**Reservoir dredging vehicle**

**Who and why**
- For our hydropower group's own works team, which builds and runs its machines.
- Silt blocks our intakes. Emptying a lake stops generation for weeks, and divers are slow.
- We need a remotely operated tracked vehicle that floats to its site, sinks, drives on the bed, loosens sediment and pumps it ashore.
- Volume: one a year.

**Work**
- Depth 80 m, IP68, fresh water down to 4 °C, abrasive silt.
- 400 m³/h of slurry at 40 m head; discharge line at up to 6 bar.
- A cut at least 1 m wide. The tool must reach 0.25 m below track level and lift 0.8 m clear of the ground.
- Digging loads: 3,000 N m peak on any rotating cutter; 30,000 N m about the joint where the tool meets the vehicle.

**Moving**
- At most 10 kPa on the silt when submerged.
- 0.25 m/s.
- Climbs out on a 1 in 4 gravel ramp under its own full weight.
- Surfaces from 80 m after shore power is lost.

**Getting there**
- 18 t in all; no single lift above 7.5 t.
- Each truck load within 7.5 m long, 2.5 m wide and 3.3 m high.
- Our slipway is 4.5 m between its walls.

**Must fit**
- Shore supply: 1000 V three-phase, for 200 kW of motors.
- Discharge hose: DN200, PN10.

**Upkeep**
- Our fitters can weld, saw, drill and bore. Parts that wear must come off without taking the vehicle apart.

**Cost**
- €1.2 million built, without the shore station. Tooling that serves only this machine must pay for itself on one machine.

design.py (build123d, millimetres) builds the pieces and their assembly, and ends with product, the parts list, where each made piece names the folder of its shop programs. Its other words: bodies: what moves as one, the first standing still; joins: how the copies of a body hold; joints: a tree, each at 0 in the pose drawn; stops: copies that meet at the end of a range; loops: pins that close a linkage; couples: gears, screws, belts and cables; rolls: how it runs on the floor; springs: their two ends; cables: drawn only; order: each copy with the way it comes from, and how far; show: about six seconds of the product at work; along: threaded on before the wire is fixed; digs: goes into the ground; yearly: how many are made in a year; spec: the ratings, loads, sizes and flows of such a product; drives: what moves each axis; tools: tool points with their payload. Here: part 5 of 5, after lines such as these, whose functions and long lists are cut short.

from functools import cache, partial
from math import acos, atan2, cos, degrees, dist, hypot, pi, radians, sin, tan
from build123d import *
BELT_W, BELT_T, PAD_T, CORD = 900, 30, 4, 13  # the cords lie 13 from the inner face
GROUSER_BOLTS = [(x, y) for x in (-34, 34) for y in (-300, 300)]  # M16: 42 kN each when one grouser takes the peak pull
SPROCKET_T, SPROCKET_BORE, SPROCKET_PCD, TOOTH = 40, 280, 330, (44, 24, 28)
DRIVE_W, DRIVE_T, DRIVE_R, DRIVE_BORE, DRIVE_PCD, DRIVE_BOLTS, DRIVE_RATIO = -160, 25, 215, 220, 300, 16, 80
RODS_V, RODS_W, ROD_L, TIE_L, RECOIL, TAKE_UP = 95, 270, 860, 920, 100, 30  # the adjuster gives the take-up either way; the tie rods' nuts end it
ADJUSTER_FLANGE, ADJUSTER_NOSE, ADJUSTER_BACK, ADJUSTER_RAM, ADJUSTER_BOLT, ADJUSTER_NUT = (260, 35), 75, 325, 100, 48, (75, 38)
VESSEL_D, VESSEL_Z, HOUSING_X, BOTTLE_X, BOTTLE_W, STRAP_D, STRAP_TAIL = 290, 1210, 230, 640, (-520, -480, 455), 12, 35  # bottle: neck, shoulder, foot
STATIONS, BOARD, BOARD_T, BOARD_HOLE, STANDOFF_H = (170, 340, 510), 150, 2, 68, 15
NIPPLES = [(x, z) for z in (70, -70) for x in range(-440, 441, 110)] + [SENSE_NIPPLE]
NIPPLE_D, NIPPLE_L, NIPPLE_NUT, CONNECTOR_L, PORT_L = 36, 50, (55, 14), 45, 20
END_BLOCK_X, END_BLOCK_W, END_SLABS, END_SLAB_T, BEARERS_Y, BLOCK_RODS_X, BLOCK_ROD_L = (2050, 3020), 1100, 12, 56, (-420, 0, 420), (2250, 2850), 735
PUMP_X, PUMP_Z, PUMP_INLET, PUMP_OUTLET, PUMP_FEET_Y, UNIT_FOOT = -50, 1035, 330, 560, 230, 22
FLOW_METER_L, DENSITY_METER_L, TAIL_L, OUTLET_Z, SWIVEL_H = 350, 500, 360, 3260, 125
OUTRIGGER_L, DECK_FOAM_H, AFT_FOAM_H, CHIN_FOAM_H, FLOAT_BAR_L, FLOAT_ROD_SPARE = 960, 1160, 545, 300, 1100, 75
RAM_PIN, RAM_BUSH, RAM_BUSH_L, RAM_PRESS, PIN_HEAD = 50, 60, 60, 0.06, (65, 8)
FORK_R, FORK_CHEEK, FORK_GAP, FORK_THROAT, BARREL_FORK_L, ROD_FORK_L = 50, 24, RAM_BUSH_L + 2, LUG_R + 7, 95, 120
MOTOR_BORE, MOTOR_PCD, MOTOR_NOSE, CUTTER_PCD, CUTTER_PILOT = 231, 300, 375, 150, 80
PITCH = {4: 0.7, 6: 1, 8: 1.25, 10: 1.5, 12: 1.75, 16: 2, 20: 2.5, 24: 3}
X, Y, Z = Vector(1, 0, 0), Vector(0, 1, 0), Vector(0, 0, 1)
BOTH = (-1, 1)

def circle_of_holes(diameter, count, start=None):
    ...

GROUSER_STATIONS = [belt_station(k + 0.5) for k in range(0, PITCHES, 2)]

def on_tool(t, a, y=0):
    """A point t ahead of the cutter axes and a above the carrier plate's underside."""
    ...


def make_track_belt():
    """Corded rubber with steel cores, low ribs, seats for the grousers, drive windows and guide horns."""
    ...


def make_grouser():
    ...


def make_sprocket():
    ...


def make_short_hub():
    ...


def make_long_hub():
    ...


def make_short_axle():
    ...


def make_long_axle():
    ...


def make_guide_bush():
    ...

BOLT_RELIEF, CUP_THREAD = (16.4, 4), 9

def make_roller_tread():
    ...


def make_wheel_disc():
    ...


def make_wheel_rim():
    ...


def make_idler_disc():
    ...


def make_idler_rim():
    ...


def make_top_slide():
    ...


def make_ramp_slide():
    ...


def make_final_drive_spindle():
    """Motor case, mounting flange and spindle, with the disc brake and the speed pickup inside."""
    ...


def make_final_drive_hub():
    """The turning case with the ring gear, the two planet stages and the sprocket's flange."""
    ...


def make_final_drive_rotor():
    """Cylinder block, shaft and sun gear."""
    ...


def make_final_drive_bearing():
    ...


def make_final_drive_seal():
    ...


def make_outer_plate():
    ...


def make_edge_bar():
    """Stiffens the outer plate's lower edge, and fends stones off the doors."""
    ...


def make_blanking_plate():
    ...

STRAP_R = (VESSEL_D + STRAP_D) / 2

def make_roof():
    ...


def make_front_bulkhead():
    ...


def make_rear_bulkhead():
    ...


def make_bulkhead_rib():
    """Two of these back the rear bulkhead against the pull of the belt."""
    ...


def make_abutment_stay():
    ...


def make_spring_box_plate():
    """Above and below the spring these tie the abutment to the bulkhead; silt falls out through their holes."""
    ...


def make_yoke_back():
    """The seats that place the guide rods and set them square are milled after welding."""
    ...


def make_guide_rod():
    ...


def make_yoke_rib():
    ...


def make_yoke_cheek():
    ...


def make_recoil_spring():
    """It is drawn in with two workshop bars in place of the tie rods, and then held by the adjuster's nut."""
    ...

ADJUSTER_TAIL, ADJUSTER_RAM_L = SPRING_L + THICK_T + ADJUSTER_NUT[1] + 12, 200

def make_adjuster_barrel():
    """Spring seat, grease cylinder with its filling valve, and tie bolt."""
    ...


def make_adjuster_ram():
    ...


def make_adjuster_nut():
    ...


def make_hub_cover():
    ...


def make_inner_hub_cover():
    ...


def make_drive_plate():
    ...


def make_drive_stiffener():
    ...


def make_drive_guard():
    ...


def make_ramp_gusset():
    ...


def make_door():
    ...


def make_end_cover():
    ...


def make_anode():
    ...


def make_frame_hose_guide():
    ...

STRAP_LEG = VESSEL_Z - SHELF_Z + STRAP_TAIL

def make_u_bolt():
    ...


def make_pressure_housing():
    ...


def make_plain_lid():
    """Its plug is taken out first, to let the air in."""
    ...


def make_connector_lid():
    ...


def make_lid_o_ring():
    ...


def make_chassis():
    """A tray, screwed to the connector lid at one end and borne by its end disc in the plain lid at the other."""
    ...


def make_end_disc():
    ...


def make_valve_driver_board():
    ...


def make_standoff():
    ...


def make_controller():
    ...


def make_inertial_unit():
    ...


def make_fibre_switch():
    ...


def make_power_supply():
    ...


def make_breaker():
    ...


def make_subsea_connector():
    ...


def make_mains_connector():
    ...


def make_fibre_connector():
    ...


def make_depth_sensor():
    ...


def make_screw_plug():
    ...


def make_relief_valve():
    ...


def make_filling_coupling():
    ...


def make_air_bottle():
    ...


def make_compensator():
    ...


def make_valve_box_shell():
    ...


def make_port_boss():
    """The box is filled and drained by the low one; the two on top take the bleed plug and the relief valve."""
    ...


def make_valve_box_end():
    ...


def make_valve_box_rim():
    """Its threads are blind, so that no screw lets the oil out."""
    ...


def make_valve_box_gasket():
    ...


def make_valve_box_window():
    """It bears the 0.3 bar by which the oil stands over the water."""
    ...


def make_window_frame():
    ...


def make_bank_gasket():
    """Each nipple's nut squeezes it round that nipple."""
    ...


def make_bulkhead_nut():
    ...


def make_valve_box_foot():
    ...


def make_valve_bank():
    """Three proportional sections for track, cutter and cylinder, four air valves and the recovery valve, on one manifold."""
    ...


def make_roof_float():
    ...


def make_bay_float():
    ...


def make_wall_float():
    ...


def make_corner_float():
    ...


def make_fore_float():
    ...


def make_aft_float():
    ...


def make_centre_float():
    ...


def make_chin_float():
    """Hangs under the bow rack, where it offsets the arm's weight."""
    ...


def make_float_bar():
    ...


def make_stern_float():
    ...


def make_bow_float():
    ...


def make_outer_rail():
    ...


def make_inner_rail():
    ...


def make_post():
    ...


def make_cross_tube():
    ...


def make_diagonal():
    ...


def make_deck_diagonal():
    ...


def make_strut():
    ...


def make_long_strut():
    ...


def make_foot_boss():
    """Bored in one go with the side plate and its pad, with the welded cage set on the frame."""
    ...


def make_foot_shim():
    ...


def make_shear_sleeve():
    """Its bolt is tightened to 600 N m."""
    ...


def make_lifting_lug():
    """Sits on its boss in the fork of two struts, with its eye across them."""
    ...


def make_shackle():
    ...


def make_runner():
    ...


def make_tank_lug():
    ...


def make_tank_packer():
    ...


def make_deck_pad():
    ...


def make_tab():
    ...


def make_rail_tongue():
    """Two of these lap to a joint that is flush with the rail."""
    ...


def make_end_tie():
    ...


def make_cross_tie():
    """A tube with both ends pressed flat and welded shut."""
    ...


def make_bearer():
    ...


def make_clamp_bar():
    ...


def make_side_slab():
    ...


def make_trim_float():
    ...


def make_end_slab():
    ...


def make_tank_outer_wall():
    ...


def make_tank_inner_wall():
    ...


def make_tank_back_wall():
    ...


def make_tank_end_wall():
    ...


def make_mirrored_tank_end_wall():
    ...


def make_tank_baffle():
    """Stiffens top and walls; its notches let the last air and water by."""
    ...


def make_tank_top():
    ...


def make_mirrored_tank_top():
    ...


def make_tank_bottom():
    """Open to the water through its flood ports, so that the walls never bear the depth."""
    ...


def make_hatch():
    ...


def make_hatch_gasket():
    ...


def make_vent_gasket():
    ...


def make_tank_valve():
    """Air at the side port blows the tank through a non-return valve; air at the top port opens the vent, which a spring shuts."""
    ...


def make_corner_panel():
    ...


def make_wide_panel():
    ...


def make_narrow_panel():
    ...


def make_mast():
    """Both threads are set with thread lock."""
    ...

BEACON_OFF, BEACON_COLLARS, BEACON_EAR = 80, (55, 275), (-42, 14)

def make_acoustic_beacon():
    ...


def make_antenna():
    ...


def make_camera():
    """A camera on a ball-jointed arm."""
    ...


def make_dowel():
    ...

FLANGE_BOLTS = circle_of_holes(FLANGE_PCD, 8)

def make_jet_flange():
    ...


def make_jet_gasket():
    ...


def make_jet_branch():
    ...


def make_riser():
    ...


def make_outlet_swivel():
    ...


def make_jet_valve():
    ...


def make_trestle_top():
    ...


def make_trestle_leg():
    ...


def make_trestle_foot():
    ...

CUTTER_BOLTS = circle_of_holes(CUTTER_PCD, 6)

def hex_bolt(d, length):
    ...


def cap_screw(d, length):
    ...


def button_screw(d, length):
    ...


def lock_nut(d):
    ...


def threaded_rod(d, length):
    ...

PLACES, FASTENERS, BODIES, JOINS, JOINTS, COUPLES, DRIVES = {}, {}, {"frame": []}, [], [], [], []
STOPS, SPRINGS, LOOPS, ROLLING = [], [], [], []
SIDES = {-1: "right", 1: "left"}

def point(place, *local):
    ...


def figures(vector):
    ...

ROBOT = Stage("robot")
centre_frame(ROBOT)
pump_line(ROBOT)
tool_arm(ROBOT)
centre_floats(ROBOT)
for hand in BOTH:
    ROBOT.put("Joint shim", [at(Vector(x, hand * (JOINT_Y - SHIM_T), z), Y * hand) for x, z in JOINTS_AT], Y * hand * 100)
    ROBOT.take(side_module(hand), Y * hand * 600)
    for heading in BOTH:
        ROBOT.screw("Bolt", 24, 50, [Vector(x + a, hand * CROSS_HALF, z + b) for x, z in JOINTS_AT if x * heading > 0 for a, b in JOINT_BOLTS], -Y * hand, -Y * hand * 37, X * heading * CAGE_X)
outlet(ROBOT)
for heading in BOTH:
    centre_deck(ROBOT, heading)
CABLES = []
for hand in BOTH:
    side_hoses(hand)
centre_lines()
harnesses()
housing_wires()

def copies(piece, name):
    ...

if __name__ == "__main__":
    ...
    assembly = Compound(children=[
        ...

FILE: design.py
        *copies(make_front_bulkhead(), "Front bulkhead"),  # Front bulkhead
        *copies(make_spring_box_plate(), "Spring box plate"),  # Spring box plate
        *copies(make_abutment_stay(), "Abutment stay"),  # Abutment stay
        *copies(make_rear_bulkhead(), "Rear bulkhead"),  # Rear bulkhead
        *copies(make_bulkhead_rib(), "Bulkhead rib"),  # Bulkhead rib
        *copies(make_drive_plate(), "Drive plate"),  # Drive plate
        *copies(make_drive_stiffener(), "Drive stiffener"),  # Drive stiffener
        *copies(make_ramp_gusset(), "Ramp gusset"),  # Ramp gusset
        *copies(make_roof(), "Roof"),  # Roof
        *copies(make_outer_plate(), "Outer plate"),  # Outer plate
        *copies(make_edge_bar(), "Edge bar"),  # Edge bar
        *copies(make_dowel(), "Dowel"),  # Dowel
        *copies(make_long_hub(), "Long hub"),  # Long hub
        *copies(make_wheel_disc(), "Wheel disc"),  # Wheel disc
        *copies(make_wheel_rim(), "Wheel rim"),  # Wheel rim
        *copies(make_long_axle(), "Long axle"),  # Long axle
        *copies(make_short_hub(), "Short hub"),  # Short hub
        *copies(make_roller_tread(), "Roller tread"),  # Roller tread
        *copies(make_short_axle(), "Short axle"),  # Short axle
        *copies(make_recoil_spring(), "Recoil spring"),  # Recoil spring
        *copies(make_guide_bush(), "Guide bush"),  # Guide bush
        *copies(make_adjuster_barrel(), "Adjuster barrel"),  # Adjuster barrel
        *copies(make_adjuster_ram(), "Adjuster ram"),  # Adjuster ram
        *copies(make_adjuster_nut(), "Adjuster nut"),  # Adjuster nut
        *copies(make_yoke_back(), "Yoke back"),  # Yoke back
        *copies(make_yoke_rib(), "Yoke rib"),  # Yoke rib
        *copies(make_yoke_cheek(), "Yoke cheek"),  # Yoke cheek
        *copies(make_guide_rod(), "Guide rod"),  # Guide rod
        *copies(make_idler_disc(), "Idler disc"),  # Idler disc
        *copies(make_idler_rim(), "Idler rim"),  # Idler rim
        *copies(make_hub_cover(), "Hub cover"),  # Hub cover
        *copies(make_inner_hub_cover(), "Inner hub cover"),  # Inner hub cover
        *copies(make_final_drive_spindle(), "Final drive spindle"),  # Final drive spindle
        *copies(make_final_drive_hub(), "Final drive hub"),  # Final drive hub
        *copies(make_final_drive_rotor(), "Final drive rotor"),  # Final drive rotor
        *copies(make_final_drive_bearing(), "Final drive bearing"),  # Final drive bearing
        *copies(make_final_drive_seal(), "Final drive seal"),  # Final drive seal
        *copies(make_sprocket(), "Sprocket"),  # Sprocket
        *copies(make_drive_guard(), "Drive guard"),  # Drive guard
        *copies(make_top_slide(), "Top slide"),  # Top slide
        *copies(make_ramp_slide(), "Ramp slide"),  # Ramp slide
        *copies(make_track_belt(), "Track belt"),  # Track belt
        *copies(make_grouser(), "Grouser"),  # Grouser
        *copies(make_frame_hose_guide(), "Frame hose guide"),  # Frame hose guide
        *copies(make_roof_float(), "Roof float"),  # Roof float
        *copies(make_corner_float(), "Corner float"),  # Corner float
        *copies(make_wall_float(), "Wall float"),  # Wall float
        *copies(make_stern_float(), "Stern float"),  # Stern float
        *copies(make_bow_float(), "Bow float"),  # Bow float
        *copies(make_connector_lid(), "Connector lid"),  # Connector lid
        *copies(make_lid_o_ring(), "Lid O-ring"),  # Lid O-ring
        *copies(make_plain_lid(), "Plain lid"),  # Plain lid
        *copies(make_depth_sensor(), "Depth sensor"),  # Depth sensor
        *copies(make_subsea_connector(), "Subsea connector"),  # Subsea connector
        *copies(make_mains_connector(), "Mains connector"),  # Mains connector
        *copies(make_fibre_connector(), "Fibre connector"),  # Fibre connector
        *copies(make_screw_plug(), "Screw plug"),  # Screw plug
        *copies(make_chassis(), "Chassis"),  # Chassis
        *copies(make_end_disc(), "End disc"),  # End disc
        *copies(make_breaker(), "Breaker"),  # Breaker
        *copies(make_controller(), "Controller"),  # Controller
        *copies(make_inertial_unit(), "Inertial unit"),  # Inertial unit
        *copies(make_fibre_switch(), "Fibre switch"),  # Fibre switch
        *copies(make_pressure_housing(), "Pressure housing"),  # Pressure housing
        *copies(make_power_supply(), "Power supply"),  # Power supply
        *copies(make_standoff(), "Standoff"),  # Standoff
        *copies(make_valve_driver_board(), "Valve driver board"),  # Valve driver board
        *copies(make_air_bottle(), "Air bottle"),  # Air bottle
        *copies(make_u_bolt(), "U-bolt"),  # U-bolt
        *copies(make_valve_box_shell(), "Valve box shell"),  # Valve box shell
        *copies(make_valve_box_end(), "Valve box end"),  # Valve box end
        *copies(make_valve_box_rim(), "Valve box rim"),  # Valve box rim
        *copies(make_valve_box_foot(), "Valve box foot"),  # Valve box foot
        *copies(make_bank_gasket(), "Bank gasket"),  # Bank gasket
        *copies(make_valve_bank(), "Valve bank"),  # Valve bank
        *copies(make_port_boss(), "Port boss"),  # Port boss
        *copies(make_bulkhead_nut(), "Bulkhead nut"),  # Bulkhead nut
        *copies(make_relief_valve(), "Relief valve"),  # Relief valve
        *copies(make_filling_coupling(), "Filling coupling"),  # Filling coupling
        *copies(make_valve_box_gasket(), "Valve box gasket"),  # Valve box gasket
        *copies(make_valve_box_window(), "Valve box window"),  # Valve box window
        *copies(make_window_frame(), "Window frame"),  # Window frame
        *copies(make_bay_float(), "Bay float"),  # Bay float
        *copies(make_anode(), "Anode"),  # Anode
        *copies(make_outer_rail(), "Outer rail"),  # Outer rail
        *copies(make_post(), "Post"),  # Post
        *copies(make_diagonal(), "Diagonal"),  # Diagonal
        *copies(make_strut(), "Strut"),  # Strut
        *copies(make_long_strut(), "Long strut"),  # Long strut
        *copies(make_foot_boss(), "Foot boss"),  # Foot boss
        *copies(make_lifting_lug(), "Lifting lug"),  # Lifting lug
        *copies(make_foot_shim(), "Foot shim"),  # Foot shim
        *copies(make_shear_sleeve(), "Shear sleeve"),  # Shear sleeve
        *copies(make_shackle(), "Shackle"),  # Shackle
        *copies(make_tank_lug(), "Tank lug"),  # Tank lug
        *copies(make_tank_packer(), "Tank packer"),  # Tank packer
        *copies(make_deck_pad(), "Deck pad"),  # Deck pad
        *copies(make_inner_rail(), "Inner rail"),  # Inner rail
        *copies(make_tab(), "Tab"),  # Tab
        *copies(make_cross_tube(), "Cross tube"),  # Cross tube
        *copies(make_deck_diagonal(), "Deck diagonal"),  # Deck diagonal
        *copies(make_runner(), "Runner"),  # Runner
        *copies(make_rail_tongue(), "Rail tongue"),  # Rail tongue
        *copies(make_side_slab(), "Side slab"),  # Side slab
        *copies(make_trim_float(), "Trim float"),  # Trim float
        *copies(make_tank_top(), "Tank top"),  # Tank top
        *copies(make_tank_baffle(), "Tank baffle"),  # Tank baffle
        *copies(make_tank_inner_wall(), "Tank inner wall"),  # Tank inner wall
        *copies(make_tank_back_wall(), "Tank back wall"),  # Tank back wall
        *copies(make_tank_outer_wall(), "Tank outer wall"),  # Tank outer wall
        *copies(make_tank_end_wall(), "Tank end wall"),  # Tank end wall
        *copies(make_tank_bottom(), "Tank bottom"),  # Tank bottom
        *copies(make_hatch_gasket(), "Hatch gasket"),  # Hatch gasket
        *copies(make_hatch(), "Hatch"),  # Hatch
        *copies(make_vent_gasket(), "Vent gasket"),  # Vent gasket
        *copies(make_tank_valve(), "Tank valve"),  # Tank valve
        *copies(make_mirrored_tank_top(), "Mirrored tank top"),  # Mirrored tank top
        *copies(make_mirrored_tank_end_wall(), "Mirrored tank end wall"),  # Mirrored tank end wall
        *copies(make_corner_panel(), "Corner panel"),  # Corner panel
        *copies(make_wide_panel(), "Wide panel"),  # Wide panel
        *copies(make_narrow_panel(), "Narrow panel"),  # Narrow panel
        *copies(make_door(), "Door"),  # Door
        *copies(make_end_cover(), "End cover"),  # End cover
        *copies(make_blanking_plate(), "Blanking plate"),  # Blanking plate
        *copies(make_compensator(), "Compensator"),  # Compensator
        *copies(make_camera(), "Camera"),  # Camera
        *copies(make_centre_float(), "Centre float"),  # Centre float
        *copies(make_fore_float(), "Fore float"),  # Fore float
        *copies(make_aft_float(), "Aft float"),  # Aft float
        *copies(make_chin_float(), "Chin float"),  # Chin float
        *copies(make_float_bar(), "Float bar"),  # Float bar
        *copies(threaded_rod(16, DECK_FOAM_H + FLOAT_ROD_SPARE), "Long float rod, thread lock"),  # Long float rod, thread lock
        *copies(threaded_rod(16, AFT_FOAM_H + FLOAT_ROD_SPARE), "Short float rod, thread lock"),  # Short float rod, thread lock
        *copies(threaded_rod(16, CHIN_FOAM_H + FLOAT_ROD_SPARE), "Chin float rod, thread lock"),  # Chin float rod, thread lock
        *copies(make_riser(), "Riser"),  # Riser
        *copies(make_jet_branch(), "Jet branch"),  # Jet branch
        *copies(make_jet_flange(), "Jet flange"),  # Jet flange

        *copies(make_trestle_top(), "Trestle top"),  # Trestle top
        *copies(make_trestle_leg(), "Trestle leg"),  # Trestle leg
        *copies(make_trestle_foot(), "Trestle foot"),  # Trestle foot
        *copies(make_jet_gasket(), "Jet gasket"),  # Jet gasket
        *copies(make_jet_valve(), "Jet valve"),  # Jet valve
        *copies(make_outlet_swivel(), "Outlet swivel"),  # Outlet swivel
        *copies(make_mast(), "Mast"),  # Mast
        *copies(make_acoustic_beacon(), "Acoustic beacon"),  # Acoustic beacon
        *copies(make_antenna(), "Antenna"),  # Antenna
        *copies(make_end_tie(), "End tie"),  # End tie
        *copies(make_bearer(), "Bearer"),  # Bearer
        *copies(make_cross_tie(), "Cross tie"),  # Cross tie
        *copies(make_end_slab(), "End slab"),  # End slab
        *copies(make_clamp_bar(), "Clamp bar"),  # Clamp bar
        *copies(threaded_rod(16, BLOCK_ROD_L), "Block rod, thread lock"),  # Block rod, thread lock
        *copies(hex_bolt(10, 16), "Bolt M10x16, thread lock"),  # Bolt M10x16, thread lock
        *copies(hex_bolt(10, 40), "Bolt M10x40, thread lock"),  # Bolt M10x40, thread lock
        *copies(hex_bolt(10, 50), "Bolt M10x50, thread lock"),  # Bolt M10x50, thread lock
        *copies(hex_bolt(12, 25), "Bolt M12x25, thread lock"),  # Bolt M12x25, thread lock
        *copies(hex_bolt(12, 40), "Bolt M12x40, thread lock"),  # Bolt M12x40, thread lock
        *copies(hex_bolt(12, 45), "Bolt M12x45, thread lock"),  # Bolt M12x45, thread lock
        *copies(hex_bolt(16, 25), "Bolt M16x25, thread lock"),  # Bolt M16x25, thread lock
        *copies(hex_bolt(16, 30), "Bolt M16x30, thread lock"),  # Bolt M16x30, thread lock
        *copies(hex_bolt(16, 40), "Bolt M16x40, thread lock"),  # Bolt M16x40, thread lock
        *copies(hex_bolt(16, 45), "Bolt M16x45, thread lock"),  # Bolt M16x45, thread lock
        *copies(hex_bolt(16, 55), "Bolt M16x55, thread lock"),  # Bolt M16x55, thread lock
        *copies(hex_bolt(16, 70), "Bolt M16x70, thread lock"),  # Bolt M16x70, thread lock
        *copies(hex_bolt(20, 45), "Bolt M20x45, thread lock"),  # Bolt M20x45, thread lock
        *copies(hex_bolt(20, 55), "Bolt M20x55, thread lock"),  # Bolt M20x55, thread lock
        *copies(hex_bolt(24, 45), "Bolt M24x45, thread lock"),  # Bolt M24x45, thread lock
        *copies(hex_bolt(24, 50), "Bolt M24x50, thread lock"),  # Bolt M24x50, thread lock
        *copies(hex_bolt(24, 160), "Bolt M24x160, thread lock"),  # Bolt M24x160, thread lock
        *copies(hex_bolt(8, 25), "Bolt M8x25, thread lock"),  # Bolt M8x25, thread lock
        *copies(hex_bolt(8, 30), "Bolt M8x30, thread lock"),  # Bolt M8x30, thread lock
        *copies(hex_bolt(8, 35), "Bolt M8x35, thread lock"),  # Bolt M8x35, thread lock
        *copies(hex_bolt(8, 50), "Bolt M8x50, nylon patch"),  # Bolt M8x50, nylon patch
        *copies(button_screw(10, 16), "Button screw M10x16, thread lock"),  # Button screw M10x16, thread lock
        *copies(button_screw(10, 20), "Button screw M10x20, thread lock"),  # Button screw M10x20, thread lock
        *copies(button_screw(8, 16), "Button screw M8x16, thread lock"),  # Button screw M8x16, thread lock
        *copies(button_screw(8, 20), "Button screw M8x20, thread lock"),  # Button screw M8x20, thread lock
        *copies(cap_screw(10, 20), "Cap screw M10x20, thread lock"),  # Cap screw M10x20, thread lock
        *copies(cap_screw(10, 12), "Cap screw M10x12, thread lock"),  # Cap screw M10x12, thread lock
        *copies(cap_screw(10, 45), "Cap screw M10x45, thread lock"),  # Cap screw M10x45, thread lock
        *copies(cap_screw(12, 45), "Cap screw M12x45, thread lock"),  # Cap screw M12x45, thread lock
        *copies(cap_screw(4, 8), "Cap screw M4x8, thread lock"),  # Cap screw M4x8, thread lock
        *copies(cap_screw(6, 12), "Cap screw M6x12, thread lock"),  # Cap screw M6x12, thread lock
        *copies(cap_screw(6, 20), "Cap screw M6x20, thread lock"),  # Cap screw M6x20, thread lock
        *copies(cap_screw(8, 25), "Cap screw M8x25, thread lock"),  # Cap screw M8x25, thread lock
        *copies(cap_screw(8, 40), "Cap screw M8x40, thread lock"),  # Cap screw M8x40, thread lock
        *copies(lock_nut(12), "Lock nut M12"),  # Lock nut M12
        *copies(lock_nut(16), "Lock nut M16"),  # Lock nut M16
        *copies(lock_nut(24), "Lock nut M24"),  # Lock nut M24
        *copies(threaded_rod(24, TIE_L), "Tie rod, thread lock"),  # Tie rod, thread lock
    ])


def made(material, finish, *names):
    return {name: {"folder": name.lower().replace(" ", "_").replace("-", "_"), "material": material, "finish": finish} for name in names}


def bought(what, material, finish, kilograms, *threads):
    return {"bought": what, "material": material, "finish": finish, "grams": round(1000 * kilograms, 1), **({"threads": [t for some in threads for t in some]} if threads else {})}


def threads(d, starts, way, depth, male=False, pitch=None):
    return [{"male": male, "d": d, "pitch": pitch or PITCH[d], "from": figures(Vector(p)), "to": figures(Vector(p) + way * depth)} for p in starts]


def at_height(points, z):
    return [(x, y, z) for x, y in points]


STEEL, STAINLESS, SHEET_ALUMINIUM, WEAR_STEEL = "structural steel S355", "stainless steel 316", "aluminium 5052-H32", "wear steel 450 HB"
BLACK, ORANGE, GREY, DARK = "#17181b paint", "#f4570f paint", "#4a4b4f paint", "#222327 plastic"
FINAL_DRIVE = "planetary gearbox final drive 80:1, 20 kN m, with axial piston motor, spring-applied brake 350 N m and speed encoder, gear case flooded from the case drain"
PUMP = "submersible dredge pump DN200, 450 m3/h at 45 m, with motor 110 kW 1000 V 1450 rpm and speed encoder"
CUTTER_MOTOR = "radial piston hydraulic motor 800 cm3, 3000 N m at 250 bar, with output bearings, face seal and speed encoder"
CYLINDER = f"hydraulic cylinder 100/56 x 260, fork ends with a gap of {FORK_GAP} for {RAM_PIN} mm pins, 250 bar, with load-holding valves and position encoder"
ADJUSTER = "grease track adjuster for a 20 t crawler, ram 100, stroke 60, with spring seat, tie bolt M48 x 3 and filling valve"
BELT_THREADS = [t for s in GROUSER_STATIONS for t in threads(16, [point(s, x, y, BELT_T + PAD_T) for x, y in GROUSER_BOLTS], -s.z_axis.direction, BELT_T - 2)]
PORT_THREAD, STUD_THREAD = threads(20, [(0, 0, 0)], -Z, PORT_L, True), threads(16, [(0, 0, 0)], -Z, 22, True)

product = {
    "name": "Tracked underwater dredging robot",
    "yearly": 1,
    "pieces": {
        **made(STEEL, BLACK, "Inner plate", "Outer plate", "Floor", "Shelf", "Roof", "Bay wall", "End floor", "Roller beam", "Saddle", "Foot pad", "Joint pad", "Front bulkhead", "Rear bulkhead",
               "Spring abutment", "Abutment stay", "Spring box plate", "Bulkhead rib", "Yoke rib", "Outrigger", "Spring pilot", "Yoke back", "Yoke cheek", "Drive plate", "Drive stiffener", "Ramp gusset", "Short hub", "Long hub", "Roller tread", "Wheel disc", "Wheel rim",
               "Idler disc", "Idler rim", "Cross beam", "Lower girder", "Upper girder", "Upright", "Pump cradle", "Joint flange", "Pivot lug", "Cylinder lug", "Cylinder boss", "Hose tail", "Pipe flange",
               "Trestle top", "Trestle leg", "Trestle foot", "Arm plate", "Arm diaphragm", "Carrier plate", "Breaker keel", "Pivot boss", "Suction pipe", "Suction bend", "Suction mouth", "Suction grid", "Clamp bar",
               "Edge bar", "Slotted flange", "Frame lug", "Hood plate", "Float bar", "Suction neck", "Shoe plate"),
        **made(STEEL, "#77797c paint", "Riser", "Jet branch", "Jet flange"),
        **made(STEEL, ORANGE, "Outer rail", "Inner rail", "Post", "Diagonal", "Cross tube", "Deck diagonal", "Strut", "Long strut", "Foot boss", "Lifting lug", "Runner", "Tank lug", "Deck pad", "Tab",
               "Rail tongue", "End tie", "Cross tie", "Bearer"),
        **made(WEAR_STEEL, ORANGE, "Cutter disc", "Cutter ring A", "Cutter ring B", "Cutter ring C", "Cutter ring D", "Cutter blade", "Cutter bar"),
        **made(WEAR_STEEL, BLACK, "Sprocket", "Share"),
        **made(STAINLESS, "stainless steel", "Short axle", "Long axle", "Pivot pin", "Cylinder pin", "Pin keeper", "Hatch", "Mast", "Guide rod", "Thrust washer", "Grease bolt",
               "Foot shim", "Joint shim", "Shear sleeve", "Blanking plate"),
        **made(STAINLESS, "#707174 paint", "Axle cap", "Keeper cap"),
        "Earth boss": {"folder": "deck_pad", "material": STEEL, "finish": BLACK},
        "Float tab": {"folder": "tab", "material": STEEL, "finish": BLACK},
        **made("phosphor bronze", "bronze", "Flanged bush", "Guide bush", "Cylinder bush"),
        **made("spring steel", BLACK, "Recoil spring"),
        **made("aluminium 6061-T6", "dark grey anodised aluminium", "Grouser"),
        **made("aluminium 6061-T6", "anodised aluminium", "Pressure housing", "Plain lid", "Connector lid"),
        **made(SHEET_ALUMINIUM, "#00a2ee paint", "Door"),
        **made(SHEET_ALUMINIUM, "#e6dfdc paint", "Corner panel", "Wide panel", "Narrow panel"),
        **made(SHEET_ALUMINIUM, GREY, "Drive guard"),
        **made(SHEET_ALUMINIUM, "aluminium", "Chassis", "Valve box shell", "Valve box end", "Valve box rim", "Window frame"),
        **made("aluminium 6061-T6", "aluminium", "Valve box foot", "Port boss"),
        **made("acrylic", "clear", "Valve box window"),
        # The gaskets' screws draw them down from 3 to 2.5; they are drawn at their free thickness
        **made("rubber NBR", "black rubber", "Valve box gasket", "Bank gasket", "Hatch gasket", "Vent gasket", "Flange gasket", "Jet gasket"),
        **made("PP", DARK, "Tank bottom", "Tank top", "Tank baffle", "Tank inner wall", "Tank back wall", "Tank outer wall", "Tank end wall", "Mirrored tank top", "Mirrored tank end wall",
               "Frame hose guide", "Arm hose guide", "Tank packer"),
        **made("PP", "#3d3e43 plastic", "End cover"),
        **made("HDPE", "#4a4b4f plastic", "Hub cover", "Inner hub cover"),
        **made("HDPE", DARK, "Top slide", "Ramp slide", "End disc"),
        **made("foam", "#b56a26 plastic", "Side slab", "End slab", "Roof float", "Bay float", "Wall float", "Stern float", "Bow float"),
        **made("foam", DARK, "Centre float", "Fore float", "Aft float", "Chin float", "Corner float"),
        **made("foam", "white plastic", "Trim float"),
        **made("FR4", "green", "Valve driver board"),
        "Track belt": bought("steel-cored rubber track belt 900 x 127 x 102, with M16 bosses on its cores, spliced", "rubber CR", "#2b2b2c rubber", 750, BELT_THREADS),
        "Final drive spindle": bought(FINAL_DRIVE, "ductile iron", BLACK, 95, threads(16, at_height(circle_of_holes(DRIVE_PCD, DRIVE_BOLTS), DRIVE_W), Z, 30)),
        "Final drive hub": bought(FINAL_DRIVE, "alloy steel 42CrMo4", BLACK, 100, threads(16, at_height(circle_of_holes(SPROCKET_PCD, DRIVE_BOLTS), -SPROCKET_T / 2), -Z, 30)),
        "Final drive rotor": bought(FINAL_DRIVE, "alloy steel 42CrMo4", "steel", 20),
        "Final drive bearing": bought(FINAL_DRIVE, "bearing steel 100Cr6", "steel", 4.5),
        "Final drive seal": bought(FINAL_DRIVE, "cast iron", "steel", 2),
        "Pump casing": bought(PUMP, "cast iron", BLACK, 290, threads(20, [(PUMP_INLET, a, b) for a, b in FLANGE_BOLTS], -X, 30), threads(20, at_height(FLANGE_BOLTS, PUMP_OUTLET), -Z, 30)),
        "Pump motor housing": bought(PUMP, "cast iron", BLACK, 850),
        "Pump stator": bought(PUMP, "copper", "copper", 580),
        "Pump rotor": bought(PUMP, "stainless steel 420", "steel", 360),
        "Impeller": bought(PUMP, "cast iron", "cast iron", 110),
        "Pump thrust bearing": bought(PUMP, "bearing steel 100Cr6", "steel", 10),
        "Pump roller bearing": bought(PUMP, "bearing steel 100Cr6", "steel", 4),
        "Pump seal": bought(PUMP, STAINLESS, "steel", 2),
        "Cutter motor case": bought(CUTTER_MOTOR, "ductile iron", BLACK, 95),
        "Cutter motor shaft": bought(CUTTER_MOTOR, "alloy steel 42CrMo4", GREY, 50, threads(16, at_height(CUTTER_BOLTS, -MOTOR_NOSE), Z, 32)),
        "Cutter motor bearing": bought(CUTTER_MOTOR, "bearing steel 100Cr6", "steel", 3),
        "Lift cylinder barrel": bought(CYLINDER, STEEL, BLACK, 24),
        "Lift cylinder rod": bought(CYLINDER, STAINLESS, "chrome", 16),
        "Power unit": bought("subsea hydraulic power unit 90 kW 1000 V, load-sensing to 240 l/min and 250 bar with a shuttle valve for two signals, oil-filled and compensated", STEEL, BLACK, 1120),
        "Junction box": bought("oil-filled umbilical junction box 1000 V 160 A with compensator 6 l at 0.3 bar, strain grip, earth bar, fibre splice and fused control transformer 230 V 1 kVA "
                               "with 30 mA residual-current breaker", STAINLESS, GREY, 195),
        "Valve bank": bought("valve bank with three load-sensing proportional sections 250 bar with port reliefs, four air valves and a latching recovery valve, coils 24 V 0.8 A", "aluminium 6061-T6", "dark blue paint", 85,
                             threads(NIPPLE_D, at_height(NIPPLES, 0), -Z, NIPPLE_L, True, 2)),
        "Bulkhead nut": bought("bulkhead lock nut M36 x 2, stainless A4", STAINLESS, "stainless steel", 0.17, threads(NIPPLE_D, [(0, 0, 0)], Z, NIPPLE_NUT[1], pitch=2)),
        "Screw plug": bought("screw plug M20 with O-ring, stainless A4", STAINLESS, "stainless steel", 0.1, PORT_THREAD),
        "Relief valve": bought("relief valve M20 with O-ring, opens at 0.5 bar, 120 l/min", STAINLESS, "stainless steel", 0.18, PORT_THREAD),
        "Filling coupling": bought("self-sealing oil coupling M20 with O-ring and cap", STAINLESS, "stainless steel", 0.18, PORT_THREAD),
        "Adjuster barrel": bought(ADJUSTER, "steel C45", BLACK, 62, threads(ADJUSTER_BOLT, [-Z * ADJUSTER_TAIL], Z, 90, True, 3)),
        "Adjuster ram": bought(ADJUSTER, "steel C45", "chrome", 12, threads(20, [(0, 0, 0)], -Z, 40)),
        "Adjuster nut": bought("all-metal lock nut M48 x 3, class 10, zinc flake", "alloy steel 42CrMo4", "zinc steel", 0.95, threads(ADJUSTER_BOLT, [(0, 0, 0)], Z, ADJUSTER_NUT[1], pitch=3)),
        "Grease cup": bought("spring-loaded grease cup 40 cm3, 0.3 bar, M10 x 1, open to the water behind its piston, with filling nipple", STAINLESS, "stainless steel", 0.3,
                             threads(10, [(0, 0, 0)], -Z, CUP_THREAD, True, 1)),
        "Grease nipple": bought("grease nipple M6, DIN 71412 A, straight, stainless A4", STAINLESS, "stainless steel", 0.003, threads(6, [(0, 0, 0)], -Z, 5.5, True)),
        "Shackle": bought("dee shackle 6.5 t with screw pin, galvanised, moused", "alloy steel 42CrMo4", "zinc steel", 1.6),
        "Flow meter": bought("electromagnetic flow meter DN200 PN10, 24 V, submersible", STAINLESS, GREY, 55, threads(20, at_height(FLANGE_BOLTS, FLOW_METER_L), -Z, 30)),
        "Density meter": bought("ultrasonic slurry density meter DN200 PN10, 24 V, submersible", STAINLESS, GREY, 85, threads(20, at_height(FLANGE_BOLTS, DENSITY_METER_L), -Z, 30)),
        "Outlet swivel": bought("hose swivel DN200 PN10 with coupling lip", STEEL, BLACK, 22, threads(20, at_height(FLANGE_BOLTS, 0), Z, 30)),
        "Jet valve": bought("jet valve DN100 PN10 with swivelling nozzle and subsea actuator 24 V 60 W with its own driver on RS-485", STAINLESS, "stainless steel", 38),
        "Tank valve": bought("air-piloted vent valve DN50, shut by its spring, with a non-return blow port", STAINLESS, "stainless steel", 3),
        "Air bottle": bought("air bottle 50 l, 300 bar, with safety valve and reducer to 12 bar over the water", "alloy steel 42CrMo4", "light grey paint", 80),
        "Compensator": bought("oil pressure compensator 30 l, 0.3 bar, with level sensor", "acetal (POM)", "light grey plastic", 48),
        "Anode": bought("bolt-on disc anode 180, aluminium-indium, for fresh and salt water", "aluminium A356", "aluminium", 2.7),
        "Hose cuff": bought("soft cuff of the suction hose, 219 bore", "rubber NBR", "black rubber", 2),
        "Hose clamp": bought("heavy hose clamp 240 to 252, 50 wide, stainless A4", STAINLESS, "stainless steel", 1.3),
        "Controller": bought("vehicle controller 24 V 12 W with Ethernet, RS-485, sensor inputs and short-proof sensor supplies", "aluminium 6061-T6", "aluminium", 0.8),
        "Inertial unit": bought("inertial navigation unit 24 V 8 W", "aluminium 6061-T6", "blue paint", 0.9),
        "Fibre switch": bought("Ethernet switch with fibre port, 24 V 6 W", "aluminium 6061-T6", "aluminium", 0.5),
        "Power supply": bought("conduction-cooled power supply 230 V to 24 V 500 W with input fuse", "aluminium 6061-T6", "aluminium", 1.4),
        "Breaker": bought("electronic circuit breaker 24 V 25 A, four channels set from 1 to 10 A", "aluminium 6061-T6", "aluminium", 0.25),
        "Standoff": bought("hexagon standoff M4 x 15, male and female", "brass C360", "brass", 0.005, threads(4, [(0, 0, 0)], -Z, 6, True), threads(4, [Z * STANDOFF_H], -Z, 9)),
        "Subsea connector": bought("wet-mate bulkhead connector M20, 16 ways, 300 V 10 A, keyed to its own plug", STAINLESS, "black rubber", 0.2, PORT_THREAD),
        "Mains connector": bought("bulkhead power connector M20, three large pins with leading earth, 600 V 16 A", STAINLESS, "red rubber", 0.25, PORT_THREAD),
        "Fibre connector": bought("pressure-proof optical bulkhead connector M20, two single-mode fibres", STAINLESS, "stainless steel", 0.17, PORT_THREAD),
        "Depth sensor": bought("depth sensor 30 bar, M20", STAINLESS, "stainless steel", 0.25, PORT_THREAD),
        "Sonar": bought("scanning sonar head 24 V 10 W", STAINLESS, BLACK, 3.5, STUD_THREAD),
        "Tilt sensor": bought("subsea inclinometer 24 V", STAINLESS, "#f2b01e paint", 0.8, STUD_THREAD),
        "Camera": bought("subsea camera 24 V on a ball-jointed arm", "aluminium 6061-T6", BLACK, 1.6, threads(10, [(0, 0, 0)], -Z, 20, True)),
        "Acoustic beacon": bought("acoustic transponder 24 V with standby battery, release output and pole clamps", "aluminium 6061-T6", ORANGE, 6, threads(8, [(BEACON_EAR[0], -1.5, z) for z in BEACON_COLLARS], -Y, BEACON_EAR[1] - 1.5)),
        "Antenna": bought("pressure-proof satellite positioning antenna", "ASA", "white plastic", 1.1, threads(16, [(0, 0, 0)], Z, 30)),
        "Eye bolt": bought("eye bolt DIN580 M16, stainless A4", STAINLESS, "stainless steel", 0.28, threads(16, [(0, 0, 0)], -Z, 24, True)),
        "U-bolt": bought("U-bolt pipe clamp DIN3570 M12 for 290, stainless A4", STAINLESS, "stainless steel", 0.87, threads(STRAP_D, [(e * STRAP_R, -STRAP_LEG, 0) for e in BOTH], Y, STRAP_TAIL + 30, True)),
        "Shaft seal": bought("cassette shaft seal 60 x 85 x 13, nbr, with its own hardened sleeve and dirt labyrinth", "rubber NBR", "black rubber", 0.12),
        "Lid O-ring": {"bought": "ORING 240x5"},
        "Dowel": {"bought": "ISO2338 40x50 A4", "material": STAINLESS},
        "Tie rod, thread lock": {"bought": f"ROD M24x{TIE_L} A4"},
        "Block rod, thread lock": {"bought": f"ROD M16x{BLOCK_ROD_L} A4"},
        "Long float rod, thread lock": {"bought": f"ROD M16x{DECK_FOAM_H + FLOAT_ROD_SPARE} A4"},
        "Short float rod, thread lock": {"bought": f"ROD M16x{AFT_FOAM_H + FLOAT_ROD_SPARE} A4"},
        "Chin float rod, thread lock": {"bought": f"ROD M16x{CHIN_FOAM_H + FLOAT_ROD_SPARE} A4"},
        **{f"Lock nut M{d}": {"bought": f"ISO10511 M{d}x{PITCH[d]} A4"} for d in (12, 16, 24)},
        **{piece: {"bought": standard} for piece, standard in FASTENERS.items()},
    },
    "bodies": BODIES,
    "joins": JOINS,
    "joints": JOINTS,
    "stops": STOPS,
    "loops": LOOPS,
    "couples": COUPLES,
    "springs": SPRINGS,
    "drives": DRIVES,
    "tools": [{"on": "Carrier plate-1", "at": figures(on_tool(0, 0)), "payload_kg": 0}],
    "rolls": {"along": [1, 0, 0], "wheels": ROLLING},
    "digs": [name for side in SIDES.values() for name in BODIES[f"{side} cutter"]] + ["Suction mouth-1", "Suction grid-1", "Breaker keel-1", "Share-1", "Hood plate-1", "Hood plate-2", "Shoe plate-1", "Carrier plate-1"],
    # Rails: 1000 V from the shore through the umbilical to the junction box, on cores of their own for pump, power unit and control transformer, each with its
    #   isolator, breaker and insulation monitor ashore; 230 V, 4 A, from that transformer through its 30 mA breaker to the power housing's own kind of connector;
    #   24 V, 21 A, from the power supply; oil to 250 bar and 240 l/min from the power unit to both valve banks (all drives at full speed take 229); air at 12 bar from the four bottles.
    # 24 V is split by the power housing's breaker: 10 A to each driver board, 4 A to the jet valve, 6 A through the link cable to the control housing. The breaker there gives
    #   3 A to the controller and its sensors, 1 A each to inertial unit and switch, and 2 A to the deck harness, so that a flooded lead takes nothing else with it.
    # Pump motor, 110 kW, 78 A: variable-speed drive on shore, cable of 44 from the junction box. Power unit, 90 kW, 65 A: starter on shore, cable of 36.
    # Earth: from the umbilical to the junction box's bar, and from there by leads of their own to the power housing's chassis, the centre frame and both side frames.
    # Load sensing: a hose of 14 from each bank to the power unit, whose shuttle valve gives the higher signal to the pump; it then delivers 20 bar over that load.
    # Each side's travel motor, cutter motor and lift cylinder: a proportional section of its valve bank and two hoses; the brake is lifted by the motor's own pressure.
    #   The lift sections' port reliefs are set to 100 bar down and 145 bar up, which gives the arm's 60 kN m. Two cross hoses join the cylinders' chambers behind their
    #   load-holding valves, so that both always push alike; these valves give way at 130 bar down and 190 bar up when the tool is struck. Each motor's case drains to the reservoir.
    # Each bank's ten coils, 0.8 A each: plugs J3 and J4 of its valve driver board, 8.5 A, through a cable of 14. Boards and jet valve: the controller's RS-485, in the link cable.
    # Each tank: one air valve and a hose of 16 to blow, one and a pilot hose of 10 to vent; with both off it holds. The beacon has its own battery, and on an acoustic
    #   command opens each bank's recovery valve through a lead of its own, which blows all four tanks with no power from the shore.
    # Encoders of travel motors and pump: stern harness. Encoders of cutters and cylinder, sonar and tilt sensor: tool harness. Flow and density meters: meter harness.
    #   Beacon, antenna, camera and oil levels: deck harness. All go to the controller, the camera to the switch; depth sensor and inertial unit sit in their housing.
    #   Data goes ashore from the switch through the optical connector and the umbilical's fibre.
    # The stop button is in the control room. It opens the contactors of pump and power unit there, and two loops in the umbilical, which a lead of their own takes from the
    #   junction box to J5 and the relay of each driver board: the valves centre, the brakes close and the tanks hold.
    # Between the guides the lines are tied to frame and cage; their ties, lugs and swaged ends aren't drawn
    "cables": CABLES,
    "order": ROBOT.steps,
    "show": [{"move": {"roll": 500}, "seconds": 1.8},
             {"move": {"lift": 20, "right cutter": 360, "left cutter": 360, "pump": 1440}, "seconds": 2},
             {"move": {"roll": 900, "right cutter": 1080, "left cutter": 1080, "pump": 4320}, "seconds": 2, "steady": True},
             {"move": {"lift": 0}, "seconds": 1.2}],
    # The bottles hold 50 m3 of usable air, which blows 5.3 m3 at 80 m and 4 C: 1 t in hand.
    "spec": {"grams": 18_000_000, "volts": 1000, "watts": 200_000, "ip": 68, "depth_m": 80, "use": "outdoor, wet",
             "loads": [{"in": "Riser-1", "bar": 6}, {"joint": "lift", "newton_metres": 30000}, *[{"joint": f"{side} cutter", "newton_metres": 3000} for side in SIDES.values()]]},
}
